**Six-axis industrial robot arm, 60 kg**

**Who and why**
- A rental firm lends arms to workshops for weeks at a time. Units travel often, are set up by different crews and get knocked.

**What it must do**
- Carry 60 kg, centred 150 mm ahead of the tool flange and 180 mm off its axis, plus 35 kg on the forearm. Allow for 2 g.
- Reach 2,033 mm from the base axis to the wrist centre, all round the base with no dead sector.
- Turn at 90°/s or more on the three main axes and 220°/s or more on the three wrist axes.
- Return to a taught point within ±0.2 mm.
- Turn the wrist freely inside a 350 mm opening, tool and tool lines apart.

**Rental life**
- Fold to under 2.0 m high; weigh under 800 kg ready for transport.
- Lift on truck forks up to 150 × 60 mm.
- A loaded axis that runs into its end of travel at full speed may damage only renewable parts.
- Any axis's zero can be found again on site without a measuring rig.
- Indoor use with dust, oil mist and splashes.

**Must fit**
- Tools to ISO 9409-1-100-6-M8. Clamp-on tools must also mount beside the flange's axis.
- The existing 400 V control cabinet, which stands apart and holds the drives.
- At the forearm: two 10 mm air lines at 6 bar, 24 V at 4 A and a fieldbus.
- A workshop floor, bolted down.

**Making it**
- 1,200 a year.
- We machine and assemble; foundries supply castings.
- We have no boring head over 100 mm, and our hobs cut only full-depth gear teeth.

**Design reasoning**

**What the load asks of each axis**

I number the axes A1 to A6 from the floor. At 2 g the payload is 1,200 N and the forearm equipment 700 N. From the wrist centre to the load is √(320² + 180²) = 367 mm, with the flange 170 mm ahead of that centre. So the load alone asks 60 × 9.81 × 0.367 = 216 N m of A4 and A5, and 60 × 9.81 × 0.18 = 106 N m of A6.

A2 is worst with the arm stretched level. I estimate the link arm at 55 kg, the forearm with its motors at 115 kg near the elbow, and the wrist at 30 kg. With both loads that makes about 3,250 N m.

**Proportions that reach and fold**

A2 sits 350 mm ahead of the base axis and 815 mm up. The link arm is 850 mm long. The wrist centre lies 820 mm ahead of A3 and 145 mm above it, which is 833 mm. The sum is 2,033 mm. Two nearly equal links fold back on each other: the elbow then stands at 815 + 850 × sin 45° = 1,416 mm, and the rear motors' sockets about 350 mm higher.

The link arm stands on one side only. A fork would need a second bearing at each joint and close off the space into which the arm folds. The main reducers' own angular bearings take the tilt instead.

**No balancer, and motors behind the elbow**

A spring that carries half of A2's weight moment on a 150 mm lever needs 11 kN. It adds a wearing part, and the motor can hold the arm without it, so I leave it out.

Wrist motors at the wrist would be short and direct. But three of 6 kg, moved there from 310 mm behind A3, add 18 × 9.81 × 1.13 = 200 N m at the elbow, and a 175 mm motor across the wrist spoils the 350 mm opening. They go behind the elbow.

**Motors and reducers**

All six axes have bought servo motors with brakes and resolvers, and cycloidal reducers. With 85% efficiency:

A2: 27 N m × 175 gives 4,000 N m against 3,250. A1 has the same motor at 141 to 1, and carries no weight moment. A3: 16 N m × 141 gives 1,900 N m against about 1,000. A4 and A5 are limited by their reducers to 260 N m against 216, and A6 to 140 against 106. Peak ratings are about double, which covers 2 g.

The link arm sits on A2's carrier with six M16 and eighteen M10 screws. At 110 and 40 kN each and a friction of 0.12 they hold about 15 kN m, against a peak of 8.

**Three drives through one forearm**

A5 and A6 must be driven across the turning A4 joint. Side-by-side shafts can't do that, so three run inside each other, 35, 25 and 16 mm across. The inner one, about 650 mm between supports, whirls near 4,600 rpm and runs at 2,950.

Toothed belts and mitre gears carry the drives on inside the wrist. They stand before the reducers, so their play shrinks. The gears' 0.2 mm of backlash at 25 mm radius, divided by 75, moves the load 0.04 mm about A5. A6 has two such meshes and 55 to 1, which gives 0.05 mm. A5's wrist belt pulls 150 N at rated torque and is good for 300 N.

The shafts end in splines, so the wrist, with its input gears set on the bench, slides on. Their teeth are full-depth at 25°, as our hobs cut them.

**A full circle, and hard ends**

A1 turns ±185°. A fixed block can't allow more than a turn, so a dog on the column drags a steel ring round the pedestal until the ring meets a polyurethane block at ±186.5°. A2, A3 and A5 have round buffers. A4 and A6 have no hard end: no cable passes through the wrist, and only the tool's own lines can twist.

**Castings and sheet**

At 1,200 a year sand casting suits the large shapes. Base and column are ductile iron. Link arm, forearm, wrist body and swivel housing are A356. In iron, at equal walls, the link arm would weigh some 90 kg more and use up most of the 100 kg left below the limit. Between its joints it is a closed box with walls of about 15 mm. At its waist, the flanks alone see under 10 N/mm² at 2 g, so stiffness matters more than strength.

Castings mostly have 2° of draft, and the large ones 4 mm of stock on their main machined faces. Bores over 100 mm are milled round and gauged. The small wrist covers and the electronics box are gravity die cast. Drum, slot cover and connection box are laser-cut sheet. Shafts are cut from bar or tube and ground; bearing cartridges and pulleys are turned.

The fork pockets are 180 × 120 × 6 tube. Half of 700 kg is 3.4 kN at 96 mm from the middle of the 12 mm fixing plate, which gives 130 N/mm² at its bolt holes. S355 leaves room for a jolt of twice that.

**Zero without a rig**

Beside each joint a cartridge holds a sprung pin. A hand probe screws on, presses the pin down and finds a V notch 2 mm deep in the other link. A cap covers the thread at work.

**Hoses, cables and splashes**

Motor and resolver cables lie in a rolling loop inside the base drum and rise behind the column; those for A3 to A6 then pass through the hollow link arm. Air and tool lines have a loop of their own in the drum. From the column on they run outside, within easy reach. Over the elbow their hose enters along A3, so that its loop rolls over.

The wrist's gear rooms have lip seals and O-rings. Warming by 40 K raises their pressure by 0.14 bar; the seals bear 0.5. The column's open hood drains through a 13.5 mm hole.

**Assembly and service**

The ring drops over the pedestal, then the column goes on with its reducer. A2's drive and the link arm follow. The forearm is built on a bench: nested shafts, belts, motors, wrist. It is then hung on the link arm, and harnesses, lids and drum close the job.

**Check against the brief**

- Payload, 35 kg extra and 2 g: met for torque, with estimated masses. Whether the reducers' bearings bear the tilt is to be tested.
- Reach: met, 2,033 mm. Full circle: met, 370°.
- Speed: met as top speed, 102°/s at the slowest main axis and 245°/s at the slowest wrist axis. A2's 4.9 kW gives only 2,300 N m at full speed, so a stretched full load rises that fast only in bursts. Heating is to be tested.
- Repeatability: to be tested.
- 350 mm opening: met with A5 straight, where the wrist sweeps under 290 mm. Missed with A5 bent square, where flange and gauge sweep about 375 mm. The flange must come 10 mm nearer to A5, as √(160² + 62.5²) = 172 mm, and its gauge inside that radius. Whether A6's drive still fits, and the swivel's collar still clears the wrist's cheeks at A5's ends, has to be worked out.
- Folded height: met, about 1.77 m. If A2 folds 15° less, it is 815 + 850 × sin 60° + 350 = 1,901 mm, still under 2.0 m. Mass: met, about 700 kg by estimate.
- Forks: met, 168 × 108 mm inside. They enter from behind and must end with the pockets, as the folded link arm stands in front of the near one. A 10 mm plate, welded into each pocket 4 mm behind its front edge, stops them 14 mm short of that edge.
- Overrun: missed on A2 and A3. A2's buffer takes about 480 J of an estimated 1,370 J, and A3's only what the loaded arm brings at three quarters of its speed. The controller must brake first. A crush tube behind each of these buffers, renewed after a blow, must take the rest: on A2 890 J, and the work of the arm's weight while the tube gives. A2 must also stop sooner when folding, as the link arm clears the near fork pocket by only about 11 mm. The tube's force on the castings and the swing it costs have to be worked out. A1's and A5's stops are to be tested.
- Zero on site: met in access; accuracy to be tested. Dust, oil mist and splashes: to be tested.
- Tool flange: met, six M8 on a 100 mm circle round a 63 mm bore. Forearm lines: met, two 10 mm hoses, a bus cable and 1 mm² supply cores, which lose 0.8 V over 5.7 m at 4 A. Floor bolting: the base has holes for six M20, but the anchors' pull when the stretched arm stops hard, and the concrete it needs, have to be worked out. Cabinet: open until the rental firm states its plugs, its data link and its drives' currents. A1 and A2 each need 14.5 A, and 32 A for seconds.
- Clamp-on tools: met. The load's centre lies 180 − 78 = 102 mm from the axis of the adapter's stub, so a 2 g sideways jolt twists the stub with 1,200 × 0.102 = 122 N m. Its two M8 screws alone hold 2 × 25 kN × 0.12 × 20 mm = 120 N m by friction. Two 8 mm dowel pins, 40 mm apart, therefore lock it to the adapter. Without any friction each would take 3.1 + 0.6 = 3.7 kN, which is 73 N/mm² in shear.

Other weak spots are mine too. The outer hose bends to about 135 mm radius, tighter than I'd like, and is a wear part. Renewing A1's ring means lifting the column off, and the swivel housing must come out before the wrist can.

The model that follows doesn't have the nearer flange or the crush tubes yet. No robot should go out on hire before both changes are in.

design.py (build123d, millimetres) builds the pieces and their assembly, and ends with product, the parts list, where each made piece names the folder of its shop programs. Its other words: bodies: what moves as one, the first standing still; joins: how the copies of a body hold; joints: a tree, each at 0 in the pose drawn; stops: copies that meet at the end of a range; couples: gears, screws, belts and cables; followers: pushed along until they touch; springs: their two ends; order: each copy with the way it comes from, and how far; show: about six seconds of the product at work; stands: false if it is held, hung or bolted down; mounted: what a wall, door or bench holds; pushed: stays until it is moved on; yearly: how many are made in a year; spec: the ratings, loads, sizes and flows of such a product; drives: what moves each axis; tools: tool points with their payload; unit: two parts of one bought reducer or screw; harnesses: wires and cables with their ends, holds and runs, cut to length. Part 1 of 6:

FILE: design.py
"""Six-axis industrial robot arm, 60 kg payload and 2033 mm reach, folded for transport."""

import math
from bisect import bisect
from collections import namedtuple
from functools import cache
from itertools import accumulate

from build123d import *


X, Y, Z = Vector(1, 0, 0), Vector(0, 1, 0), Vector(0, 0, 1)
ORIGIN = Vector(0, 0, 0)

# ---- Axes
A2_AT = Vector(350, 0, 815)  # on the column
A3_AT = Vector(850, 0, 0)  # on the link arm
A4_AT = Vector(0, 0, 145)  # on the arm housing
A5_AT = Vector(820, 0, 0)  # wrist centre, along the A4 line
FLANGE_X = 170
POSE = {"A1": 0, "A2": -135, "A3": 155, "A4": 0, "A5": 88, "A6": 0}
RANGE = {"A1": (-185, 185), "A2": (-135, 35), "A3": (-120, 158), "A4": (-350, 350), "A5": (-119, 119), "A6": (-350, 350)}
SPEED = {"A1": 128, "A2": 102, "A3": 128, "A4": 260, "A5": 245, "A6": 322}
RATIO = {"A1": 141, "A2": 175, "A3": 141, "A4": 70, "A5": 75, "A6": 55}

# ---- Shop practice
STOCK = 4  # on the machined faces of large castings
SMALL_STOCK = 2.5
DRAFT = 2
LEAD_IN, SHAFT_EDGE = 0.8, 0.3
PLAY, CLOSE = 0.04, 0.02  # off a spigot; off that of a motor or reducer (h6)
WIDE = 0.03  # on a bore over 100 (H7): it is milled round and gauged, as no boring head is so large
PRESS, SNUG = 0.02, 0.01  # oversize of a pressed part, and of a ground shaft (k5)
PITCH = {3: 0.5, 4: 0.7, 5: 0.8, 6: 1, 8: 1.25, 10: 1.5, 12: 1.75, 16: 2}
CLEAR = {3: 3.4, 4: 4.5, 5: 5.5, 6: 6.6, 8: 9, 10: 11, 12: 13.5, 16: 17.5}
HEAD = {3: (5.5, 2.5), 4: (7, 3), 5: (8.5, 4), 6: (10, 5), 8: (13, 6), 10: (16, 8), 12: (18, 10), 16: (24, 14)}  # ISO 4762: across, key
WASHER = {6: (6.4, 12, 1.6), 8: (8.4, 16, 1.6), 10: (10.5, 20, 2), 12: (13, 24, 2.5), 16: (17, 30, 3)}  # ISO 7089, 300 HV: under 240 N/mm2 on cast aluminium
KEY = {**{d: (4, 1.8) for d in (12, 16, 20, 25, 35)}, 19: (6, 2.8), 28: (8, 3.3)}  # shaft: width, depth in the hub
KEY_L, KEYSEAT = 10, 2.5  # DIN 6885 A 4 x 4

# ---- Cycloidal reducers: z = 0 is the flange's back, the output looks up
Reducer = namedtuple("Reducer", "spigot sunk od flange pcd count m body height out")
BIG = Reducer(312, 20, 366, 25, 340, 24, 12, 280, 130, 250)  # A1 and A2
MID = Reducer(268, 20, 316, 22, 294, 24, 10, 240, 120, 214)  # A3
ROLL = Reducer(120, 28, 156, 12, 142, 16, 6, 124, 55, 110)  # A4
BEND = Reducer(0, 0, 136, 10, 125, 12, 5, 114, 50, 100)  # A5
TWIST = Reducer(88, 40, 146, 10, 130, 20, 5, 114, 21, 100)  # A6
Group = namedtuple("Group", "m pcd count step headings")  # screws in a carrier, between its cranks
BIG_INNER, BIG_OUTER = Group(16, 156, 2, 24, (60, 180, 300)), Group(10, 214, 6, 11, (60, 180, 300))
MID_INNER, MID_OUTER = Group(12, 140, 2, 24, (0, 120, 240)), Group(10, 188, 6, 13, (0, 120, 240))
ROLL_GROUP, BEND_GROUP, TWIST_GROUP = Group(8, 90, 4, 21, (90, 270)), Group(6, 80, 4, 18, (90, 180, 270)), Group(6, 78, 6, 30, (90, 270))
DOWELS = {BIG: (10, BIG_OUTER.pcd, (120,)), MID: (10, MID_OUTER.pcd, (60,)), ROLL: (8, ROLL_GROUP.pcd, (0,)), BEND: (8, BEND_GROUP.pcd, (135, 225))}  # in a carrier: size, circle, headings
DOWEL_L, DOWEL_OUT, CASE_DOWEL = 30, 12, 10
DIAMOND = (0.06, 2, 1.8)  # the pins that clock a reducer beside its spigots: play over their lands, the lands' width, and the relief on each side
PILOT = 5  # a main carrier enters its link so far
WEB, OIL_ROOM = 56, 32  # from a main reducer's seat to its motor's, and to the oil room's floor
INPUT_HUB, SEAL_OD, SEAL_W = 45, 62, 8
ORING_CORD, ORING_GROOVE = 3, (2.4, 4)
THIN_CORD, THIN_GROOVE = 2, (1.6, 2.7)  # the O-rings of the wrist's gear rooms
OIL_PLUGS = {"A1": (90, 180), "A2": (90, 270), "A3": (0, 180)}  # headings behind each main reducer: on A2 and A3 one fills and the other drains

# ---- End stops: polyurethane buffers on cast horns, which the link meets just past its range. The controller brakes before; a buffer that was hit is renewed
Buffer = namedtuple("Buffer", "width height length")
BASE_BUFFER = Buffer(65, 70, 70)  # the stretched arm at full speed brings 2180 J and squeezes it 39
Stud = namedtuple("Stud", "d length m stud")
BUFFERS = {"A2": Stud(45, 45, 10, 28), "A3": Stud(40, 40, 8, 14), "A5": Stud(50, 25, 10, 12)}  # squeezed by 55%, those of A2 and A3 take 480 and 340 J: the loaded arm at half and three quarters of its speed
BUFFER_FLOOR, STOP_PAST = 10, 1.5
Stop = namedtuple("Stop", "radius y lug_at lug tip")  # middle of the buffers; radius, half thickness and tip of the link arm's lug
STOPS = {"A2": Stop(210, -80, 223, 25, -25), "A3": Stop(198, -108, 215, 20, -86)}
STOP_LUG_W, HORN_RIM, BUFFER_FOOT = 70, 2, (54, 16)  # a steel foot under A2's forward buffer
PAD_ARC, PAD_SCREWS_AT, PAD_PITCH, PAD_FLOOR = 36, 12, 25, 8  # forward, where the arm's weight adds to the blow, a pad behind the step of the link arm's rim helps A2's buffer; degrees from the step
CATCH_H, CATCH_R, CATCH_AT, CATCH_SCREWS = 52, (158, 183), 120, (-7.5, 7.5)  # it meets a catch on the reducer's flange
WRIST_BUFFER_AT, WRIST_PAST = 92, 0.5  # A5 brings 105 J, and stops 6 degrees after its nose meets the buffer, short of the cheeks
NECK_R, TRAIL_Z, TRAIL_T, TRAIL_H = 133, 330, 28, 55  # A1 turns more than once: a dog on the column drags a ring round the pedestal's neck
FINGER_R, FINGER_HALF, DOG_H, DOG_FLANGE, DOG_SCREWS = (144, 184), 6, 98, 40, (-52.5, -37.5, -22.5, 22.5, 37.5, 52.5)
TRAIL = RANGE["A1"][1] + STOP_PAST + 2 * FINGER_HALF - 180  # the ring's swing each way
RIB_HALF, RIB_TOP, RIB_BUFFER_X = 22, 390, -220

# ---- Mastering: a probe presses the sprung pin of a cartridge down, and finds the V notch in the other link
MASTERING = {"A1": 0, "A2": -120, "A3": 90, "A4": 0, "A5": 0, "A6": 0}
GAUGE_NOSE, GAUGE_HEAD, GAUGE_TIP, GAUGE_LAND, NOTCH = 11, 12, 16, 19.5, 2  # from a cartridge's seat; depth of a notch
GAUGE_PIN_D, GAUGE_FLAT, GAUGE_SPRING = 4, 0.3, (0.4, 6, 10, 14, 5)  # spring: wire, outside, fitted and free length, coils
GAUGE_HEX, PROBE_THREAD, GAUGE_CAP = (13, 5), (12, 1), (15, 13)  # across flats and high; the probe screws on in place of the cap
GAUGE_STROKE = GAUGE_LAND + NOTCH - GAUGE_FLAT - GAUGE_TIP

# ---- Servo motors: z = 0 is the flange face, the shaft looks up
Motor = namedtuple("Motor", "side length spigot pcd m shaft reach")
BASE_MOTOR = Motor(180, 230, 114.3, 200, 12, 28, 58)
ELBOW_MOTOR = Motor(155, 245, 130, 165, 10, 28, 58)
WRIST_MOTOR = Motor(110, 175, 95, 115, 8, 19, 40)
MOTOR_FLANGE, MOTOR_SPIGOT, CENTRE_THREAD = 14, 3, (6, 16)  # DIN 332 D in a wrist motor's shaft
SOCKET_UP, SOCKET_OUT, SOCKET_BACK = 24, 26, (110, 42)  # angled M23 sockets for power and resolver

# ---- Base frame and drum
FOOT_R, FOOT_T, LUG_R, LUG_W, LUG_FLAT = 303, 32, 337, 150, 287
ANCHOR_PCD, ANCHOR_STEP, ANCHOR_Z, LUGS = 622, 6.5, 26, (0, 120, 240)  # six M20 anchors, a pin hole between each pair
A1_SEAT = 484
BASE_TOP = A1_SEAT - BIG.height
BASE_CEILING = BASE_TOP - 35
BASE_FLOOR, RIM_R, RIM_TOP = 22, 277, 62
DRUM_T, DRUM_SEAM, DRUM_LAP, DRUM_TOP, SKIRT_R = 2, 305, 15, 484, 282
DRUM_ARC, DRUM_SCREW_Z, DRUM_SCREWS, LINER_T = 147, 48, (-60, 60), 5
SKIRT_ARC, SKIRT_SCREW_Z, SKIRT_SCREWS = 179.5, 440, (-66, 18)
STRAP_T, SEAM_MARGIN, DRUM_SEAM_Z, SKIRT_SEAM_Z = 4, 3, 290, (340, SKIRT_SCREW_Z)  # straps behind the seams close drum and skirt to rings; the margin is in degrees

# ---- Connection box and converter box
BOX_BACK, BOX_FRONT, BOX_HALF, BOX_TOP, BOX_LOW, BOX_T = -400, -240, 150, 298, 4, 3
BOX_FAR_LOW = 56  # the far wall ends on a cheek of the base frame
RDC_AT, RDC_SIZE, RDC_WALL, RDC_LID = Vector(-318, -BOX_HALF, 184), (148, 160, 86), 5, 14
RDC_POSTS, RDC_FIXING, BOARD_SIZE, BOARD_HOLES = (130, 142), (90, 56), (116, 100), (106, 90)
STANDOFF, BOARD_T, RDC_FLOOR, BOARD_Y = 10, 2, 9, -8
ENTRY_Y, ENTRY_SIZE, ENTRY_SLOT, ENTRY_PITCH, ENTRY_SCREW_X = 57, (96, 34, 16), (72, 22), 10, 42  # seven cables enter the converter box

# ---- Rotating column
PLATE_R, PLATE_Z, PLATE_TOP, PLATE_TAIL, TAIL_R = 286, 488, 503, 345, 308
BARREL_R, BARREL_END, A2_SEAT = 190, 105, -15
HOOD_Z, HOOD_WALL = 497, 13
HOOD = [(-192, 105, -70, 80), (-170, 175, -116, 135), (-110, 243, -140, 185), (0, 342, -138, 200), (100, 425, -122, 186), (160, 462, -66, 162), (205, 478, -30, 134), (262, 480, -11, 92)]  # x, height, near side, far side
WINDOW_AT, WINDOW = Vector(112, 0, 650), (60, 94)
HOOD_DRAIN_AT, HOOD_DRAIN_D = Vector(215, 45, PLATE_Z), 13.5  # what splashes into the open hood runs off here, below the A1 motor's flange
SLOT_X, SLOT_HALF = -194, 72  # the hoses rise here
FORK_X, FORK_Y, FORK_Z, FORK_TUBE = (-315, 135), 220, 690, (180, 120, 6)
FORK_BOLTS, FORK_BOLT_Z, FORK_PLATE = (-125, -45), 650, (140, 160, 12)
FORK_END = (10, 4)  # a plate in each pocket's front end stops the forks short of the folded link arm: thickness, and depth behind the edge for its weld
LOW_BOSSES, LOW_BOSS_D = [Vector(x, -162, 566) for x in (-120, 14)], 46  # M16, for equipment on the column
A2_HORNS = ([(3, 0, 27, 0), (-14, -3, 27, 0), (-42, -35, 27, 4), (-74, -69, 26, 14), (-114, -102, 18, 62)], [(3, 0, 24.5, 0), (-34, 0, 23, 1), (-76, -8, 18, 40)])  # the front one, and the one on the hood

# ---- Link arm: x from A2 toward A3
LINK = [(0, -272, -72, 153, 139, 28), (150, -303, -106, 144, 100, 44), (220, -313, -127, 139, 87, 52), (400, -328, -135, 127, 72, 58), (650, -330, -135, 115, 62, 58), (745, -323, -131, 123, 84, 44), (850, -308, -127, 133, 121, 24)]  # x, outer face, inner face, half width, half crown, depth of the bevel
LINK_TIPS, LINK_WALL = (-234, -280), 15
A3_SEAT, HUB_FLOOR = -80, 30
HUB_FACE, POCKET_R = (-58, -116), (124, 108)
LINK_PADS, LINK_HOSE_Z = [(265, -322), (650, -334)], -30
BAND_RIM, BAND_RIM_W, BAND_RIM_END, BAND_RIM_X = 178, 34, -152, 20  # a raised sector on the shoulder's band: radius, width, heading of its step, where it runs out

# ---- Arm housing: x from A3 toward the wrist
ARM_BACK, ARM_FRONT, ARM_WALL, BULKHEAD = -225, 410, 11, (-116, -96)
ARM = [  # x; bottom, top, near side, far side; heights of the near side's two creases and of the far side's; y of the top's far edge
    (-229, -64, 218, -74, 190, -44, 198, 18, 146, 58),
    (-170, -98, 231, -79, 182, -72, 204, 4, 158, 62),
    (-120, -126, 238, -82, 152, -98, 204, -44, 178, 60),
    (-55, -152, 256, -82, 114, -122, 204, -100, 200, 52),
    (0, -160, 252, -82, 96, -130, 204, -120, 204, 50),
    (100, -128, 235, -82, 90, -94, 204, -90, 204, 48),
    (200, -58, 234, -82, 86, -18, 202, -18, 202, 48),
    (300, 24, 234, -85, 86, 76, 186, 76, 186, 51),
]
ARM_NECK, ARM_BEVEL, ARM_CREASE = (350, 372), (34, 26), 6  # from here on it is round; width and height of the near side's top bevel; the creases are blended so far
ARM_PADS, ARM_PAD_Y, ARM_PAD_Z, ARM_PAD_D = (-177, 195), 48, 243, 20  # four bosses for 35 kg of equipment
A3_HORN = [(3, 0, 22, 0), (-16, 0, 21.5, 1), (-38, -2, 19, 16), (-66, -4, 14, 44)]
ARM_HOSE_AT, ARM_HOLDER_AT, SIGHT_AT = Vector(255, 0, 92), Vector(335, -92, 180), Vector(-165, -76, 140)

# ---- Wrist drives: high-torque belts of 5 mm pitch, good for 300 N without end
BELT_PITCH, BELT_LAND, BELT_BACK, GROOVE_W, GROOVE_D = 5, 0.57, 1.2, 3.2, 2.2
REAR_TEETH, REAR_SPAN, REAR_BELT_W = 40, 137.5, 14
WRIST_TEETH, WRIST_BELT_W, PULLEY_FACE, PULLEY_RIM = 34, 14, 15, 2
MOTOR_SLIDE, SLIDE_SCREW, SLIDE_WASHER = 3.2, 6, (6.4, 17, 3)  # the A4 and A5 motors shift 1.5 each way, in their bores and round their screws, to tighten their belts
ROLLER_X, ROLLER_LIFT, ROLLER_THROW, ROLLER_FLATS = 675, 6.5, 3, 19  # a roller on an eccentric tightens each wrist belt
REAR_BELT_X = {"A4": -174.5, "A5": -195.5}
MOTOR_HEADING = {"A4": -90, "A5": -27}  # round the A4 line, from +y
SHAFTS = {"A4": (35, 28, -135, 435), "A5": (25, 18, -164, 457), "A6": (16, 0, -183, 472)}  # outside, bore, from, to; the inner one whirls at 4600 rpm and runs at 2950
Spline = namedtuple("Spline", "d teeth low high")  # involute splines, and where each socket lies: the wrist finds them one after the other
SPLINES = {"A4": Spline(35, 42, 410, 436), "A5": Spline(25, 30, 440, 458), "A6": Spline(16, 18, 459, 473)}  # in MoS2 paste; a motor's peak presses their flanks with 14 N/mm2 at most
SPLINE_MODULE, SPLINE_ANGLE, SPLINE_PLAY, SPLINE_NECK, CHIP_ROOM = 0.8, 25, 0.03, 10, 4  # a gear hob's full-depth teeth in place of DIN 5480's
STUBS = {"A5": (20, 13, SPLINES["A5"].low, 565), "A6": (12, 0, 477, 626)}  # the wrist's own shafts, which plug onto them
SOCKET_D, PLUG_D_OUT, PLUG_BEARING_X = 33, 22, 490
WRIST_SEALS = {"Cross shaft seal": (12, 22, 7), "Tube stub seal": (20, 30, 5), "Inner stub seal": (12, 19, 5)}  # good for 0.5 bar; 40 K of warming give 0.14, so the gear rooms have no vent
SHAFT_BEARING_X, RETAINER, RETAINER_PCD = -114, (48, 90, 3), 78
BEVEL_MODULE, BEVEL_TEETH, BEVEL_BACKLASH, BEVEL_FRONT, BEVEL_BACK, BEVEL_HUB = 2.5, 20, 0.2, 17.5, 33, 32
HALF_TOOTH = 180 / BEVEL_TEETH
APEX = {"A5": 570, "A6": 625}
SPACER, CARTRIDGE_D, CARTRIDGE_FLANGE, CARTRIDGE_PCD = 4, 56, (75, 6), 66
BEARINGS = {"6001": (12, 28, 8), "6004": (20, 42, 12), "6801": (12, 21, 5), "6903": (17, 30, 7), "6904": (20, 37, 9), "6905": (25, 42, 9), "6907": (35, 55, 10), "6006": (30, 55, 13), "6815": (75, 95, 10)}
SHAFT_BEARINGS = {"A4": "6907", "A5": "6905"}  # each drive tube's bearing is shut in between its pulley and a circlip
Circlip = namedtuple("Circlip", "groove width thick lug back hole gap")
CIRCLIPS = {35: Circlip(33, 1.6, 1.5, 5.6, 3.9, 2.5, 5), 25: Circlip(23.9, 1.3, 1.2, 4.4, 3, 2, 4.2), 42: Circlip(44.5, 1.85, 1.75, 5.9, 4.1, 2.5, 7.1)}  # DIN 471 on a shaft, DIN 472 in a bore
TIGHT_SEAT = {size: od - SNUG for size, (_, od, _) in BEARINGS.items()}  # M7
NEEDLE, THRUST, TUBE_SPACER, PINION_SPACER = (12, 16, 10), (12, 26, 9), (20.1, 25, 3), (12.1, 20, 18)
INPUT_COLLAR, INPUT_SHOULDER = (64, 4), 8  # the shoulder parts the tube stub's two bearings, and holds its seal
NOSE_WEB, NOSE_BOSS_R = (APEX["A6"] - 12, APEX["A6"] + 2), 13.5  # carries a needle bearing for the inner stub, just beyond its pinion

# ---- Wrist
ROOT_D, ROOT_SPIGOT, A4_SEAT, RING_D, RING_END, RING_SCREW_X = 176, 124, 450, 170, 500, 476
WRIST_X, ROOT_WALL_X, CROTCH_X, FORK_GAP, CAP_SEAT_X, CAP_T = 503, 522, 690, 50, 664, 8
COVER_GASKET, CAP_GASKET, SQUEEZED = 1, 2, 0.8  # thickness as cut, and the share of it that is left when fitted
SIDE = {"A6": 66, "A5": 88}  # joint faces of the near and the far cover
CHEEK_R = {"A6": 63, "A5": 80}
WRIST_HALF, WRIST_TOP, COVER_H, COVER_X, COVER_MARGIN, COVER_SEAT, PLUG_X = 63, 66, 30, 508, 6.5, 16, 753
COVER_ROOM_X, COVER_WALL = 526, 6
SWIVEL_R, SWIVEL_HALF, NOSE_R, A6_SEAT, A5_FLANGE_Y, INPUT_BEARING_X = 68, 48, 74, 128, 82, 42
NOSE = [(-20, 58, 44, 3.6), (20, 66, 47, 3.4), (55, 72, 47.5, 2.8), (76, 73.5, 48.3, 2.3), (88, 73.5, 50, 2), (98, 73.5, 54, 2), (107, 73.5, 61, 2), (113, 73.5, 68, 2), (119, 73.5, 73.5, 2)]  # x, half height, half width, fullness: it passes between the cheeks, and swells to the round
NOSE_SEAM, SCOOP = 116, [(672, 68, 16), (700, 57, 22), (745, 60, 24), (780, 66, 24), (812, 82, 16)]  # its round collar starts here, and swings into a bevel of the far cheek: x, lower edge, depth
TOOL_OD, TOOL_PCD, TOOL_BORE, TOOL_DOWEL = 125, 100, 63, 8  # ISO 9409-1-100-6-M8
ADAPTER_T, ADAPTER_REACH, ADAPTER_W, SPIGOT_AT, SPIGOT, DISC_T, DISC_PILOT = 22, 126, 86, 78, (64, 50), 12, 5

# ---- Hose holders: bore, height of the hose's middle
HOLDER = {"small": (39, 36), "wide": (56, 44), "sliding": (80, 55), "heavy": (56, 60)}
CLAMP_OD, CLAMP_W = 92, 34
BEND_LEG, BEND_R, BEND_TILT = 62, 42, 24  # the supply hose ends in an elbow fitting: it comes in along A3, and its loop rolls over as the arm swings
END_GLAND, END_THREAD, TAIL_D = (63, 15, 38), (50, 1.5), 22  # across, and from and to along the outlet; it draws the elbow against its holder, and grips the lines that go on
HOLDER_PITCH, HOLDER_FOOT = 48, (64, 30, 6)
TAIL_TIE, TOOL_PLUG, BUS_PLUG = Vector(336, -190, 1292), (43, 52, 94), (24, 62)  # the tool's lines hang from the forearm


# ======== Modelling helpers


def facing(at, up, x_dir=None):
    """The plane through a point that looks along up."""
    return Plane(origin=at, z_dir=up, x_dir=x_dir or (X if abs(up.X) < 1e-6 else Z.cross(up) * math.copysign(1, up.X)))


def heading(angle):
    return Vector(math.cos(math.radians(angle)), math.sin(math.radians(angle)), 0)


def around(at, up, pcd, angles):
    return [facing(at, up).from_local_coords(heading(a) * pcd / 2) for a in angles]


def evenly(count, half_step=True):
    return [(k + half_step / 2) * 360 / count for k in range(count)]


def grouped(at, up, group):
    return around(at, up, group.pcd, [a + (k - (group.count - 1) / 2) * group.step for a in group.headings for k in range(group.count)])


def corners(at, up, size):
    return [facing(at, up).from_local_coords((i * size[0] / 2, j * size[1] / 2, 0)) for i in (-1, 1) for j in (-1, 1)]


def shifted(points, by):
    return [p + by for p in points]


def sector(radii, half, middle=0):
    """Corners of a block between two radii and two headings."""
    return [tuple(heading(middle + s * half) * r)[:2] for r, s in ((radii[0], -1), (radii[1], -1), (radii[1], 1), (radii[0], 1))]


def ring_sector(inner, outer, half, middle=0):
    with BuildSketch() as sketch:
        Circle(outer)
        Circle(inner, mode=Mode.SUBTRACT)
        add(outline([(0, 0), *(tuple(heading(middle + k * half) * 2 * outer)[:2] for k in (-1, 0, 1))]), mode=Mode.INTERSECT)
    return sketch.face()


def outline(points, plane=Plane.XY):
    """A polygon; a third number rounds that corner."""
    with BuildSketch() as sketch:
        with BuildLine():
            Polyline(*[p[:2] for p in points], close=True)
        make_face()
        for p in (p for p in points if len(p) > 2):
            fillet(sketch.vertices().sort_by_distance((*p[:2], 0))[0], p[2])
    return plane * sketch.face()


def turned(profile, at=ORIGIN, up=Z, mode=Mode.ADD):
    """Revolves a profile of (radius, height) about up."""
    plane = facing(at, up)
    revolve(outline(profile, Plane(origin=at, x_dir=plane.x_dir, z_dir=-plane.y_dir)), Axis(at, up), mode=mode)


def sleeve(bore, od, low, high, edge=0.0):
    """Profile of a plain ring or pin, with broken edges."""
    a, b = bore / 2, od / 2
    outer = [(b - edge, low), (b, low + edge), (b, high - edge), (b - edge, high)] if edge else [(b, low), (b, high)]
    return outer + ([(a + edge, high), (a, high - edge), (a, low + edge), (a + edge, low)] if edge and bore else [(a, high), (a, low)])


def boss(at, up, d, length, mode=Mode.ADD):
    """A drafted round boss that ends at a point, d across there."""
    turned([(0, 0), (d / 2, 0), (d / 2 + length * math.tan(math.radians(DRAFT)), -length), (0, -length)], at, up, mode)


def rods(points, up, d, length, mode=Mode.SUBTRACT):
    """Cylinders from the points down against up."""
    add([Solid.make_cylinder(d / 2, length, facing(p - up * length, up)) for p in points], mode=mode)


def hexagon_socket(z, key, depth):
    extrude(outline([tuple(heading(a) * key / math.sqrt(3))[:2] for a in evenly(6)], Plane.XY.offset(z)), depth, -Z, mode=Mode.SUBTRACT)


# Machined features. Each piece lists its own, and its programs cut the same list.
Seat = namedtuple("Seat", "name at up d height cored fit true", defaults=(0, False, False))  # a round face or bore: its floor lies at `at`; a fit has a lead-in; a true floor sets an axis, and is flat to 0.02
Mouth = namedtuple("Mouth", "name at up d height", defaults=(0,))  # a lead-in at the other end of a bore
Groove = namedtuple("Groove", "name d floor low high")  # turned about z, from a shaft or bore of d to the diameter of its floor
Holes = namedtuple("Holes", "name kind points up d depth pitch", defaults=(0,))  # drill, ream or tap from the points down; a spot face clears depth above them
Flat = namedtuple("Flat", "name at up points height corner", defaults=(0,))  # a polygon in the plane that faces up, cleared height above it
Rim = namedtuple("Rim", "name at up d height width")  # an outside diameter that stands on `at`, cleared width round it
Notch = namedtuple("Notch", "name at up along length")  # a V groove of 90 degrees


def machine(features):
    for f in features:
        if isinstance(f, Seat):
            r, h = f.d / 2, f.height
            mouth = [(r, h - LEAD_IN), (r + LEAD_IN, h)] if f.fit else [(r, h)]
            turned([(0, 0), (r, 0), *mouth, (0, h)], f.at, f.up, Mode.SUBTRACT)
        elif isinstance(f, Mouth):
            turned([(0, -LEAD_IN), (f.d / 2, -LEAD_IN), (f.d / 2 + LEAD_IN, 0), (0, 0)], f.at, f.up, Mode.SUBTRACT)
        elif isinstance(f, Groove):
            turned(sleeve(*sorted((f.floor, f.d + math.copysign(1, f.d - f.floor))), f.low, f.high), mode=Mode.SUBTRACT)
        elif isinstance(f, Rim):
            turned(sleeve(f.d, f.d + 2 * f.width, 0, f.height), f.at, f.up, Mode.SUBTRACT)
        elif isinstance(f, Flat):
            extrude(outline([(*p, f.corner) if f.corner else p for p in f.points], facing(f.at, f.up)), f.height, f.up, mode=Mode.SUBTRACT)
        elif isinstance(f, Notch):
            with BuildSketch(mode=Mode.PRIVATE) as mouth:
                SlotOverall(f.length + 2 * NOTCH + 1, 2 * NOTCH + 1)
            extrude(facing(f.at + f.up / 2, f.up, f.along) * mouth.face(), NOTCH + 0.48, -f.up, taper=45, mode=Mode.SUBTRACT)
        elif f.kind == "spot":
            rods(f.points, -f.up, f.d, f.depth)
        else:
            rods(f.points, f.up, f.d, f.depth)
            if f.kind == "tap":
                pitch = f.pitch or PITCH[f.d]
                rods(f.points, f.up, f.d - pitch, f.depth + 2 * pitch)
            for p in f.points if f.kind == "ream" and f.d > 20 else ():  # the point of a large drill
                turned([(0, 0), (f.d / 2 - 0.05, 0), (f.d / 2 - 0.05, 0.6), (0, 0.6 + 0.3 * f.d)], p - f.up * f.depth, -f.up, Mode.SUBTRACT)


def even(rows, count):
    """Rows at even steps, on curves that pass through the given ones and never overshoot them."""
    steps = [math.hypot(b[0] - a[0], max(abs(v - u) for u, v in zip(a[1:], b[1:]))) for a, b in zip(rows, rows[1:])]
    rates = [[(v - u) / h for u, v in zip(a, b)] for a, b, h in zip(rows, rows[1:], steps)]
    slopes = [rates[0], *([2 * p * q / (p + q) if p * q > 0 else 0 for p, q in zip(a, b)] for a, b in zip(rates, rates[1:])), rates[-1]]
    out = []
    for i in range(count):
        s, k = i * sum(steps) / (count - 1), 0
        while k < len(steps) - 1 and s > steps[k]:
            s, k = s - steps[k], k + 1
        t, h = s / steps[k], steps[k]
        out.append([(1 + 2 * t) * (1 - t) ** 2 * a + t * (1 - t) ** 2 * h * p + t * t * (3 - 2 * t) * b + t * t * (t - 1) * h * q for a, b, p, q in zip(rows[k], rows[k + 1], slopes[k], slopes[k + 1])])
    return out


def full_section(x, z0, z1, near, far, n_near, n_far):
    """A rounded outline across x, drafted both ways from y = 0. Fullness 2 is an ellipse, 7 nearly square."""
    z, half, halves = (z0 + z1) / 2, (z1 - z0) / 2, []
    for deep, power in ((near, n_near), (far, n_far)):
        lean = math.tan(math.radians(DRAFT)) * abs(deep) * min(power - 2, 1)
        turns = [k * math.pi / 400 for k in range(401)]
        rise = [abs(math.sin(t)) ** (2 / power) if 0 < k < 400 else 0 for k, t in enumerate(turns)]
        fine = [(x, deep * r, z + (half - lean * r) * math.copysign(abs(math.cos(t)) ** (2 / power), math.cos(t))) for t, r in zip(turns, rise)]
        run = [0, *accumulate(math.dist(a, b) for a, b in zip(fine, fine[1:]))]
        spots = [(bisect(run, s := run[-1] * k / 18) - 1, s) for k in range(1, 18)]
        points = [fine[0], *(Vector(fine[i]) + (Vector(fine[i + 1]) - fine[i]) * ((s - run[i]) / (run[i + 1] - run[i])) for i, s in spots), fine[-1]]
        ways = [Vector(0, way * deep, -lean).normalized() * (run[-1] / 18) for way in (1, -1)]
        halves.append(Edge.make_spline([Vector(p) for p in points], ways, parameters=list(range(19)), scale=False))
    return Wire(halves)


def full_body(rows, wall=0):
    """A smooth solid through full sections; with a wall, the room inside it."""
    rows = even(rows, 22)
    near = [(rows[max(k - 1, 0)], rows[min(k + 1, len(rows) - 1)]) for k in range(len(rows))]
    inset = [[r[0], *(r[i] + wall * math.hypot(1, (b[i] - a[i]) / (b[0] - a[0])) * (1 if i % 2 else -1) for i in range(1, 5)), *r[5:]] for r, (a, b) in zip(rows, near)]
    return Solid.make_loft([full_section(*r) for r in inset])


def blended(tips, shares):
    """A polygon whose corners are blended over a share of the side before and of the side after."""
    blends = [(p + (tips[k - 1] - p) * a, p, p + (tips[(k + 1) % len(tips)] - p) * b) for k, (p, (a, b)) in enumerate(zip(tips, shares))]
    return Wire([e for k, b in enumerate(blends) for e in (Edge.make_line(blends[k - 1][2], b[0]), Edge.make_bezier(*b))])


def bevelled_section(x, outer, inner, half, crown, bevel):
    """The link arm across x: a crowned outer face, two broad bevels, flanks and a crowned back, with blended creases."""
    back = min(20, 0.3 * half)
    side = [(outer + 0.05 * crown, crown, 0.12), (outer + bevel, half, 0.25), (inner - 30, half, 0.2), (inner - 0.04 * half, half - back, 0.3)]
    ring = [(outer - 0.02 * crown, 0, 0.6), *side, (inner + 0.01 * half, 0, 0.4), *((y, -z, blend) for y, z, blend in side[::-1])]
    return blended([Vector(x, y, z) for y, z, _ in ring], [(share, share) for _, _, share in ring])


# ======== What the three main joints share


def case_points(at, up, reducer):
    return around(at, up, reducer.pcd, evenly(reducer.count, reducer != TWIST))


def motor_points(at, up, motor):
    return around(at, up, motor.pcd, evenly(4))


def oil_points(axis, seat, out, motor):
    return around(seat - out * WEB, -out, motor.side + 24, OIL_PLUGS[axis])


def dowel_holes(name, face, out, reducer):
    """In the link that lies on a carrier's face."""
    d, pcd, headings = DOWELS[reducer]
    return Holes(f"{name} dowel hole", "ream", around(face, out, pcd, headings), -out, d, DOWEL_OUT + 1)


def well_d(motor):
    return motor.side + 62


def drive_seats(axis, seat, out, reducer, motor, clear, motor_face=None):
    """Reducer on one side of a web, seal and motor on the other"""
    back = seat - out * WEB
    return [
        Seat(f"{axis} reducer face", seat, out, reducer.od + 4, clear, reducer.spigot - 20, true=True),
        Seat(f"{axis} reducer bore", seat - out * (reducer.sunk + 2), out, reducer.spigot + WIDE, reducer.sunk + 2, well_d(motor) - 20, True),
        Seat(f"{axis} input bore", back - out * (STOCK + 1), out, INPUT_HUB + 7, WEB - OIL_ROOM + STOCK + 1, 38, True),  # probed from the motor's side, to bring both bores onto one axis
        Holes(f"{axis} case threads", "tap", case_points(seat, out, reducer), out, reducer.m, 24),
        Holes(f"{axis} case dowel hole", "ream", around(seat, out, reducer.pcd, (0,)), out, CASE_DOWEL, DOWEL_OUT + 1),
        motor_face or Seat(f"{axis} motor face", back, -out, round(1.35 * motor.side), STOCK + 2, 40),
        Seat(f"{axis} motor spigot", back + out * (MOTOR_SPIGOT + 1), -out, motor.spigot + WIDE, MOTOR_SPIGOT + 1, 40, True),
        Seat(f"{axis} seal seat", back + out * (MOTOR_SPIGOT + SEAL_W + 6), -out, SEAL_OD, SEAL_W + 5, INPUT_HUB + 7, True),
        Holes(f"{axis} motor threads", "tap", motor_points(back, -out, motor), -out, motor.m, 20),
        Holes(f"{axis} oil plug threads", "tap", oil_points(axis, seat, out, motor), -out, 12, WEB - OIL_ROOM + 3, 1.5),
    ]


@cache
def oil_room(reducer, motor):
    """The cast recess under a reducer, with a pad behind each motor screw"""
    r, room = reducer.spigot / 2 - STOCK, well_d(motor) / 2 - 4
    with BuildPart() as part:
        turned([(0, 30), (r + 1, 30), (r - 1, STOCK - reducer.sunk - 2), (room + 1, STOCK - reducer.sunk - 2), (room, -OIL_ROOM, 4), (22, -OIL_ROOM), (20.5, -WEB - 10), (0, -WEB - 10)])
        for p in motor_points(Z * -(reducer.sunk + 3), Z, motor):
            boss(p, Z, 26, 12, Mode.SUBTRACT)
    return part.part


def carrier_seats(axis, face, out, reducer, groups, floor, washers=True):
    """Pilot and screw holes of the link that sits on a carrier."""
    under = face + out * floor
    return [
        Seat(f"{axis} pilot rim", face - out * PILOT, -out, reducer.body + 4, STOCK + 2, 90),
        Seat(f"{axis} pilot", face, -out, reducer.out + WIDE, PILOT, 90, True, True),
        *(Holes(f"{axis} M{g.m} spot faces", "spot", grouped(under, out, g), out, WASHER[g.m][1] + 2 if washers else HEAD[g.m][0] + 3, 5) for g in groups),
        *(Holes(f"{axis} M{g.m} holes", "drill", grouped(face, -out, g), -out, CLEAR[g.m], floor + 1) for g in groups),
        dowel_holes(f"{axis} pilot", face, out, reducer),
    ]


Holder = namedtuple("Holder", "size at up along")


def holder_points(holder):
    return [holder.at + holder.along * (s * HOLDER_PITCH / 2) for s in (-1, 1)]


def holder_seats(name, holder, height=8):
    return [Seat(f"{name} pad", holder.at, holder.up, 74, height), Holes(f"{name} threads", "tap", holder_points(holder) + ([earth_point(name, holder)] if name in EARTHED else []), holder.up, 6, 12)]


EARTHED = {"base motor": 1, "under motor": 1, "shoulder motor": -1, "arm motor": -1}  # the side of a holder on which its pad carries the link's earth screw


def earth_point(name, holder):
    return holder.at + holder.along * 19 * EARTHED[name] + holder.up.cross(holder.along) * 21.5


def on_plate(size, radius, angle, z, up):
    return Holder(size, heading(angle) * radius + Z * z, up, heading(angle + 90))


def stop_frames(axis, centre, sweep):
    """The seat of a buffer beyond each end of a lug's sweep: x points away from the joint, z at the lug."""
    stop, frames = STOPS[axis], []
    for side, end in zip((-1, 1), sorted(sweep)):
        out, beyond = around(ORIGIN, -Y, 2, (end + side * STOP_PAST, end + side * (STOP_PAST + 90)))
        frames.append(facing(centre + out * stop.radius + beyond * (stop.lug + BUFFERS[axis].length) + Y * stop.y, -beyond, out))
    return frames


def beside(frame, points):
    """Points of a buffer's frame, (outward, toward the lug), as seen along y."""
    return [tuple(frame.from_local_coords((u, 0, v)))[::2] for u, v in points]


def buffer_seat(axis, frame, floor, room):
    half, top = BUFFERS[axis].d / 2 + 16, STOPS[axis].y - BUFFERS[axis].d / 2 - HORN_RIM - 4
    return Flat(f"{axis} buffer seat", Y * floor, -Y, beside(frame, [(-half, 0), (half, 0), (half, room), (-half, room)]), floor - top, 10.5)


def buffer_threads(frames, m=8, depth=16):
    return [Holes("buffer thread", "tap", [f.origin], f.z_dir, m, depth) for f in frames]


def horn(frame, rows, root):
    """A round-backed horn behind a buffer's seat. Rows: toward the lug, outward, radius and how far the crest has sunk; its flanks run down to y = root with draft."""
    sections = []
    for along, outward, r, sunk in rows:
        crest = frame.from_local_coords((outward, 0, along)) + Y * sunk
        lean = math.tan(math.radians(DRAFT)) * (along > 0)  # the stock on the seat
        place = lambda u, y: crest + frame.x_dir * u + Y * y + frame.z_dir * (y + r) * lean
        flank, deep = heading(DRAFT + 1) * r, root - crest.Y
        foot = flank.X + (deep + flank.Y) * flank.Y / flank.X
        corners = [place(flank.X, -flank.Y), place(foot, deep), place(-foot, deep), place(-flank.X, -flank.Y)]
        sections.append(Wire([*(Edge.make_line(a, b) for a, b in zip(corners, corners[1:])), Edge.make_three_point_arc(corners[-1], place(0, -r), corners[0])]))
    return Solid.make_loft(sections, ruled=True)


def gauge_seat(axis, wall, clear=0):
    """The thread for a gauge cartridge, right through a wall."""
    at, up = GAUGES[axis]
    return [*[Holes(f"{axis} gauge face", "spot", [at], up, 22, clear)] * bool(clear), Holes(f"{axis} gauge thread", "tap", [at], up, 8, wall + 2.5)]


# ======== Base frame

BASE_HOLDERS = {"base motor": on_plate("wide", 222, 150, BASE_FLOOR + 6, Z), "base supply": on_plate("small", 222, -150, BASE_FLOOR + 6, Z)}
DRUM_TURNS = [s * (DRUM_ARC / 2 + 0.2) for s in (-1, 1)]
DRUM_WAYS = [heading(turn + a) for turn in DRUM_TURNS for a in DRUM_SCREWS]
TONGUE_HALF, TONGUE_X = BOX_HALF - BOX_T, BOX_BACK + 30
BOX_FEET = [(Vector(x, s * TONGUE_HALF, low + 10), Y * s) for s, low in ((-1, BOX_LOW), (1, BOX_FAR_LOW)) for x in (-350, -300)]
ANCHORS = [a + s * ANCHOR_STEP for a in LUGS for s in (-1, 1)]
A1_STOPS = [facing(Vector(RIB_BUFFER_X, s * RIB_HALF, RIB_TOP - BASE_BUFFER.height / 2), Y * s) for s in (-1, 1)]
DRAIN_PORT, DRAIN_AT, DRAIN_D, DRAIN_RING = Vector(BIG_OUTER.pcd / 2, 0, BASE_TOP), Vector(162, 0, 297), 6, (8, 2)  # A1 drains through its carrier to a plug on the pedestal
DRAIN_WAY = DRAIN_PORT - Z * DRAIN_RING[1] * SQUEEZED - (DRAIN_AT - X * 15)
GAUGES = {"A1": (Vector(-280, 165, PLATE_TOP + 1), Z)}
POST_T, POST_FOOT = 20, 21
POST_POINTS = [Vector(GAUGES["A1"][0].X, TONGUE_HALF, z) for z in (18, 44)]
BASE_CUTS = [
    Seat("floor face", ORIGIN, -Z, 820, STOCK + 1, 440, true=True),
    *carrier_seats("A1", Z * BASE_TOP, -Z, BIG, (BIG_INNER, BIG_OUTER), BASE_TOP - BASE_CEILING, washers=False),
    Holes("drain seal seat", "spot", [DRAIN_PORT - Z * DRAIN_RING[1] * SQUEEZED], Z, DRAIN_RING[0] + 2 * DRAIN_RING[1], 2),
    Flat("drain plug face", Z * (DRAIN_AT.Z - 15), Z, [(DRAIN_AT.X + x, y) for x, y in ((0, -28), (22, -28), (22, 28), (0, 28))], 42, 10.5),
    Rim("neck for the trailing stop", Z * TRAIL_Z, Z, 2 * NECK_R, BASE_TOP + PILOT - TRAIL_Z, 20),
    *(Flat("A1 buffer seat", Z * (RIB_TOP - BASE_BUFFER.height - 1), Z, [(RIB_BUFFER_X + x, f.origin.Y + f.z_dir.Y * y) for x, y in ((-48, 0), (44, 0), (44, 22), (-48, 22))], BASE_BUFFER.height + 2, 10.5) for f in A1_STOPS),
    Rim("drum rim", Z * (FOOT_T + 1), Z, 2 * RIM_R, BOX_FAR_LOW + 20 - FOOT_T, 20),
    *(Flat("anchor face", Z * ANCHOR_Z, Z, [tuple(heading(a) * r + heading(a + 90) * w)[:2] for r, w in ((LUG_FLAT, -62), (LUG_R + 25, -62), (LUG_R + 25, 62), (LUG_FLAT, 62))], FOOT_T - ANCHOR_Z + 1, 11) for a in LUGS),
    Holes("anchor holes", "drill", around(ORIGIN, Z, ANCHOR_PCD, ANCHORS), -Z, 22, ANCHOR_Z + 1),
    Holes("pin holes", "ream", around(ORIGIN, Z, ANCHOR_PCD, LUGS), -Z, 20, ANCHOR_Z + 1),
    *(Flat("box flank", Z * (BOX_LOW - 1), Z, [(BOX_BACK, s * TONGUE_HALF), (BOX_FRONT + 12, s * TONGUE_HALF), (BOX_FRONT + 12, s * (TONGUE_HALF + 22)), (BOX_BACK, s * (TONGUE_HALF + 22))], BOX_FAR_LOW + 20, 10.5) for s in (-1, 1)),
    *(f for name, h in BASE_HOLDERS.items() for f in holder_seats(name, h)),
]
BASE_BOLTS = Holes("drain holes", "drill", around(Z * BASE_FLOOR, Z, 400, evenly(4)), Z, 9, BASE_FLOOR)  # the casting is clamped through them
BASE_JIG = [
    *(Holes("drum threads", "tap", [w * RIM_R + Z * DRUM_SCREW_Z], w, 6, 16) for w in DRUM_WAYS),
    *(Holes("box threads", "tap", [p], w, 6, 14) for p, w in BOX_FEET),
    *buffer_threads(A1_STOPS),
    Holes("gauge post threads", "tap", POST_POINTS, Y, 8, 16),
    Holes("drain passage", "drill", [DRAIN_AT - X * 15 + DRAIN_WAY * 1.07], DRAIN_WAY.normalized(), DRAIN_D, round(1.07 * DRAIN_WAY.length)),
    Holes("drain plug thread", "tap", [DRAIN_AT], X, 12, 15, 1.5),
]


@cache
def base_body():
    with BuildPart() as part:
        with BuildSketch(Plane.XY.offset(-STOCK)) as foot:
            with BuildLine():
                tip = lambda a, s: heading(a) * LUG_R + heading(a + 90) * (s * LUG_W / 2)
                for a in LUGS:
                    Line(tip(a, -1), tip(a, 1))
                    ThreePointArc(tip(a, 1), heading(a + 60) * FOOT_R, tip(a + 120, -1))
            make_face()
            fillet(foot.vertices(), 50)
            add(outline([(0, TONGUE_HALF + STOCK), (TONGUE_X, TONGUE_HALF + STOCK, 10), (TONGUE_X, -TONGUE_HALF - STOCK, 10), (0, -TONGUE_HALF - STOCK)]))
        extrude(amount=FOOT_T + STOCK, taper=DRAFT)
        fillet(part.faces().sort_by(Axis.Z)[-1].edges(), 5)
        turned([(0, 10), (RIM_R + STOCK + 1, 10), (RIM_R + STOCK - 1, RIM_TOP), (0, RIM_TOP)])
        turned([(0, BASE_FLOOR), (RIM_R - 11, BASE_FLOOR, 6), (RIM_R - 9, RIM_TOP + 1), (0, RIM_TOP + 1)], mode=Mode.SUBTRACT)
        with BuildSketch(Plane.XY.offset(BASE_FLOOR + 2)):  # way for the hoses
            with Locations((BOX_BACK + 80, 0)):
                RectangleRounded(200, 2 * TONGUE_HALF - 30, 10)
        extrude(amount=RIM_TOP, taper=-DRAFT, mode=Mode.SUBTRACT)
        cheek = [(TONGUE_X + 4, TONGUE_HALF - 22, 6), (BOX_FRONT - 22, TONGUE_HALF - 22, 6), (BOX_FRONT - 12, TONGUE_HALF + STOCK, 6), (TONGUE_X + 4, TONGUE_HALF + STOCK, 6)]
        extrude(outline(cheek, Plane.XY.offset(-STOCK)), BOX_FAR_LOW + 20 + STOCK, Z, taper=1.5)
        top = BASE_TOP + PILOT + STOCK
        turned([(0, 10), (190, 10), (190, BASE_FLOOR - 1), (160, BASE_FLOOR + 8, 15), (BIG.body / 2 - 2, top), (50, top), (48, BASE_TOP - 3), (0, BASE_TOP - 3)])  # pedestal
        for low, high, half, z in ((RIB_BUFFER_X - 33, RIB_BUFFER_X + 24, RIB_HALF + 3, RIB_TOP), (RIB_BUFFER_X, -130, RIB_HALF + 3, TRAIL_Z - 4), (130, DRAIN_AT.X + 3, 14, TRAIL_Z - 8)):  # ribs for the buffers and the drain
            loft([outline([(low - g, -half - g, 4), (high + g, -half - g, 4), (high + g, half + g, 4), (low - g, half + g, 4)], Plane.XY.offset(h)) for h, g in ((10, (z - 10) / 50), (z, 0))])
        for h in BASE_HOLDERS.values():
            boss(h.at + Z * SMALL_STOCK, Z, 68, 12)
    return part.part


@cache
def base_room():
    with BuildPart() as part:
        turned([(0, -STOCK - 1), (226, -STOCK - 1), (224, 4), (146, 4, 12), (122, BASE_CEILING - 2, 4), (0, BASE_CEILING - 2)])
    return part.part

def make_base_frame():
    with BuildPart() as part:
        add(base_body())
        add(base_room(), mode=Mode.SUBTRACT)
        machine([*BASE_CUTS, *BASE_JIG, BASE_BOLTS])
    return part.part


# ======== A1's trailing stop, the buffers and the gauges


def trail_arm(side, points):
    """Points of an arm, given where it stands when it meets its buffer: (x, back from the buffer's face)."""
    return [(*tuple(Vector(x, side * (RIB_HALF + BASE_BUFFER.length + y)).rotate(Axis.Z, -side * TRAIL))[:2], *r) for x, y, *r in points[::side]]


TRAIL_CUTS = [
    Seat("running face", ORIGIN, -Z, 2 * NECK_R + 50, 7, 2 * NECK_R - 8),
    Seat("bore", Z * (TRAIL_T + 1), -Z, 2 * NECK_R + 0.6, TRAIL_T + 1, 2 * NECK_R - 8, True),
]
TRAIL_BOLTS = Holes("clamping holes", "drill", [Vector(*p, TRAIL_H) for p in (*trail_arm(-1, [(-200, 14)]), *trail_arm(1, [(-200, 14)]), (-sum(FINGER_R) / 2, 0))], Z, 9, TRAIL_H)


@cache
def trailing_stop_casting():
    arm = [(-250, 0, 4), (-166, 0, 4), (-140, 38, 4), (-240, 24, 6)]
    gusset = [arm[0], (-172, 0, 15), (-172, -34), (-110, 0), (-20, 52), (-150, 70, 40), arm[3]]  # it runs out in the ring, before the arm and behind it
    with BuildPart() as part:
        turned([(NECK_R - 3, -SMALL_STOCK), (NECK_R + 16, -SMALL_STOCK), (NECK_R + 17, 0), (NECK_R + 16, TRAIL_T), (NECK_R - 3, TRAIL_T), (NECK_R - 4, 0)])
        extrude(ring_sector(NECK_R + 8, FINGER_R[1] + 1, 60, 180), TRAIL_T, Z, taper=1.5)
        for side in (-1, 1):
            extrude(outline(trail_arm(side, gusset)), TRAIL_T, Z, taper=1)
            extrude(outline(trail_arm(side, arm)), TRAIL_H, Z, taper=1)
        extrude(outline(sector(FINGER_R, FINGER_HALF, 180), Plane.XY.offset(TRAIL_T - 1)), TRAIL_H - TRAIL_T + 1, Z, taper=1)
    return part.part


def make_trailing_stop():
    with BuildPart() as part:
        add(trailing_stop_casting())
        machine([*TRAIL_CUTS, TRAIL_BOLTS])
    return part.part


DOG_POINTS = around(Z * DOG_FLANGE, Z, BIG.pcd, DOG_SCREWS)
DOG_CUTS = [
    Flat("joint face", ORIGIN, -Z, [(70, -165), (195, -165), (195, 165), (70, 165)], SMALL_STOCK + 1),
    Holes("room for two case screws", "spot", around(Z * (BIG.m + 1), Z, BIG.pcd, (-7.5, 7.5)), -Z, HEAD[BIG.m][0] + 1, BIG.m + 1),
    Holes("screw holes", "drill", shifted(DOG_POINTS, Z * -DOG_FLANGE), -Z, CLEAR[BIG.m], DOG_FLANGE + 3),
    Holes("spot faces", "spot", DOG_POINTS, Z, HEAD[BIG.m][0] + 3, 4),
]


@cache
def stop_dog_casting():
    (inner, outer), low = FINGER_R, -SMALL_STOCK
    root = lambda more: [(inner - 2 - more, -48 - more), (outer + more, -48 - more), (outer + more, 48 + more), (inner - 2 - more, 48 + more)]
    levels = [(low, root(0.7)), (DOG_FLANGE, root(0)), (DOG_H - 28, sector(FINGER_R, FINGER_HALF)), (DOG_H, sector((inner + 0.6, outer - 0.6), FINGER_HALF - 0.25))]
    with BuildPart() as part:
        loft([outline(points, Plane.XY.offset(z)) for z, points in levels], ruled=True)
        extrude(Plane.XY.offset(low) * ring_sector(inner - 3, outer + 2, DOG_SCREWS[-1] + 5.5), DOG_FLANGE + 2 - low, Z, taper=1.5)
    return part.part


def make_stop_dog():  # screwed under the A1 reducer's flange
    with BuildPart() as part:
        add(stop_dog_casting())
        machine(DOG_CUTS)
    return part.part


BUFFER_CUTS = [Holes("counterbore", "spot", [Z * BUFFER_FLOOR], Z, WASHER[8][1] + 1, BASE_BUFFER.length - BUFFER_FLOOR), Holes("screw hole", "drill", [ORIGIN], -Z, CLEAR[8], BUFFER_FLOOR + 1)]


FOOT_PROFILE = sleeve(BUFFERS["A2"].m + 2, BUFFER_FOOT[0], 0, BUFFER_FOOT[1], 1)


def make_buffer_foot():
    with BuildPart() as part:
        turned(FOOT_PROFILE)
    return part.part


def make_base_buffer():
    with BuildPart() as part:
        Box(*BASE_BUFFER, align=(Align.CENTER, Align.CENTER, Align.MIN))
        machine(BUFFER_CUTS)
    return part.part


SPRING_FLOOR, CLIP = GAUGE_HEAD - GAUGE_SPRING[2], (2.3, 6, 0.6)  # DIN 6799: groove, outside, thickness
HEX_R, PROBE_R = GAUGE_HEX[0] / 2, PROBE_THREAD[0] / 2
GAUGE_PROFILE = [
    (GAUGE_PIN_D / 2, -GAUGE_NOSE), (3.2, -GAUGE_NOSE), (4, 0.8 - GAUGE_NOSE), (4, 0), (HEX_R + 1.2, 0), (HEX_R + 1.2, GAUGE_HEX[1] - 0.7), (HEX_R, GAUGE_HEX[1]),
    (PROBE_R, GAUGE_HEX[1]), (PROBE_R, GAUGE_HEAD - 0.7), (PROBE_R - 0.7, GAUGE_HEAD), (GAUGE_PIN_D / 2, GAUGE_HEAD),
]
GAUGE_CUTS = [Groove("thread relief", 8, 6.2, -2.5, 0), Groove("probe thread relief", PROBE_THREAD[0], 10.5, GAUGE_HEX[1], GAUGE_HEX[1] + 1.5), Holes("spring room", "spot", [Z * SPRING_FLOOR], Z, 7, GAUGE_SPRING[2])]
PIN_R = (GAUGE_PIN_D - CLOSE) / 2
PIN_GROOVE = [(PIN_R, -GAUGE_NOSE - 0.7), (CLIP[0] / 2, -GAUGE_NOSE - 0.7), (CLIP[0] / 2, -GAUGE_NOSE + 0.1), (PIN_R, -GAUGE_NOSE + 0.1)]
PIN_PROFILE = [(0, -GAUGE_TIP), (GAUGE_FLAT, -GAUGE_TIP), (PIN_R, 3 - GAUGE_TIP), *PIN_GROOVE, (PIN_R, GAUGE_HEAD), (3.3, GAUGE_HEAD), (3.3, GAUGE_HEAD + 2.7), (3, GAUGE_HEAD + 3), (0, GAUGE_HEAD + 3)]


def make_gauge_cartridge():
    with BuildPart() as part:
        turned(GAUGE_PROFILE)
        with BuildSketch():
            RegularPolygon(HEX_R, 6, major_radius=False)
        extrude(amount=GAUGE_HEAD, both=True, mode=Mode.INTERSECT)
        machine(GAUGE_CUTS)
    return part.part


def make_gauge_pin():
    with BuildPart() as part:
        turned(PIN_PROFILE)
    return part.part


def make_gauge_spring():
    wire, outside, length, *_ = GAUGE_SPRING
    with BuildPart() as part:
        turned(sleeve(outside - 2 * wire, outside, 0, length))
    return part.part


POST_PLANE = Plane.YZ.offset(GAUGES["A1"][0].X - POST_T / 2)
POST_JIG = [Holes("screw holes", "drill", shifted(POST_POINTS, Y * POST_FOOT), Y, CLEAR[8], POST_FOOT + 1)]


def gauge_post_blank():
    _, y, z = GAUGES["A1"][0] - Z * GAUGE_LAND
    foot, clear = TONGUE_HALF + POST_FOOT, BOX_HALF + 1
    return outline([(TONGUE_HALF, 6), (foot, 6), (foot, 56), (y + 16, 90), (y + 12, z), (y + NOTCH, z), (y, z - NOTCH), (y - NOTCH, z), (clear, z), (clear, BOX_FAR_LOW - 1), (TONGUE_HALF, BOX_FAR_LOW - 1)])


def make_gauge_post():  # stands on the base frame, and holds A1's notch under the column's plate
    with BuildPart() as part:
        extrude(POST_PLANE * gauge_post_blank(), POST_T, X)
        machine(POST_JIG)
    return part.part


# ======== Rotating column

A2_FACE = A2_AT + Y * A2_SEAT
A2_STOPS = stop_frames("A2", A2_AT, [-a for a in RANGE["A2"]])
A2_SEATS = [A2_STOPS[0].offset(-BUFFER_FOOT[1]), A2_STOPS[1]]
STRUT_FOOT, STRUT_WAY = Vector(262, 0, 500), Vector(math.cos(math.radians(38)), 0, math.sin(math.radians(38)))  # the slope under the barrel
STRUT_OUT, STRUT_W, STRUT_DRAFT = Y.cross(STRUT_WAY), 86, 2
STRUT_ACROSS = (Y * STRUT_W - STRUT_OUT * STRUT_DRAFT).normalized()
PAD_TOP, PAD_LOW = PLATE_TOP - 2, PLATE_Z - 6
COLUMN_HOLDERS = {
    "under motor": on_plate("wide", 236, 140, PAD_LOW, -Z),
    "under supply": on_plate("small", 226, -140, PAD_LOW, -Z),
    "plate motor": on_plate("small", 270, -98, PAD_TOP, Z),
    "plate supply": on_plate("wide", 272, 108, PAD_TOP, Z),
}
FRONT_HOLDER = Holder("heavy", STRUT_FOOT + STRUT_WAY * 175 + STRUT_ACROSS * 40, STRUT_ACROSS.cross(STRUT_WAY), STRUT_ACROSS)
PLATE_SLOPE = 0.02  # each way from the middle
BRANCH_HOLDER = Holder("small", Vector(10, -200, PLATE_TOP + 100 * PLATE_SLOPE), (Z - Y * PLATE_SLOPE).normalized(), X)
MOTOR_PAD = [(-114, -85), (85, -85), (85, 114), (-114, 114)]
SKIRT_TURNS = (-90, 90)
SKIRT_WAYS = [heading(turn + a) for turn in SKIRT_TURNS for a in SKIRT_SCREWS]
FORK_FACE = FORK_Y - FORK_PLATE[2]
FORK_POINTS = {s: [Vector(x, s * FORK_FACE, FORK_BOLT_Z) for x in FORK_BOLTS] for s in (-1, 1)}
SLOT_COVER_POINTS = [Vector(-PLATE_TAIL + 34, s * (SLOT_HALF + 16), PLATE_TOP) for s in (-1, 1)]
GAUGES["A2"] = (around(A2_AT + Y * (STOPS["A2"].tip + GAUGE_LAND), -Y, 2 * STOPS["A2"].lug_at, [-MASTERING["A2"]])[0], Y)
HOOD_RIBS = [(-137, 250, -98, -92), (-112, 245, -36, -12)]  # on the near side: heading about A2, inner end, crest at each end
COLUMN_CUTS = [
    *drive_seats("A1", Z * A1_SEAT, -Z, BIG, BASE_MOTOR, STOCK + 1, Flat("A1 motor face", Z * (A1_SEAT + WEB), Z, MOTOR_PAD, STOCK + 1, 11)),
    *drive_seats("A2", A2_FACE, -Y, BIG, BASE_MOTOR, 60),
    *(buffer_seat("A2", f, A2_SEAT, room) for f, room in zip(A2_SEATS, (22, 115))),  # the upper one is let into the hood
    Rim("skirt lugs", Z * (DRUM_TOP + 2), -Z, 2 * SKIRT_R, 62, 10),
    *(f for name, h in COLUMN_HOLDERS.items() for f in holder_seats(name, h, 7)),
    *(Seat("fork pad", p, Y * s, 60, STOCK + 1) for s, points in FORK_POINTS.items() for p in points),
    *(Holes("fork threads", "tap", points, Y * s, 16, 28) for s, points in FORK_POINTS.items()),
    Flat("slot cover face", Z * PLATE_TOP, Z, [(-PLATE_TAIL - 15, -200), (-PLATE_TAIL + 50, -200), (-PLATE_TAIL + 50, 200), (-PLATE_TAIL - 15, 200)], 8),
    *gauge_seat("A1", GAUGE_TIP, 4),
    *gauge_seat("A2", GAUGE_TIP, 8),
    Holes("slot cover threads", "tap", SLOT_COVER_POINTS, Z, 6, 18),
]
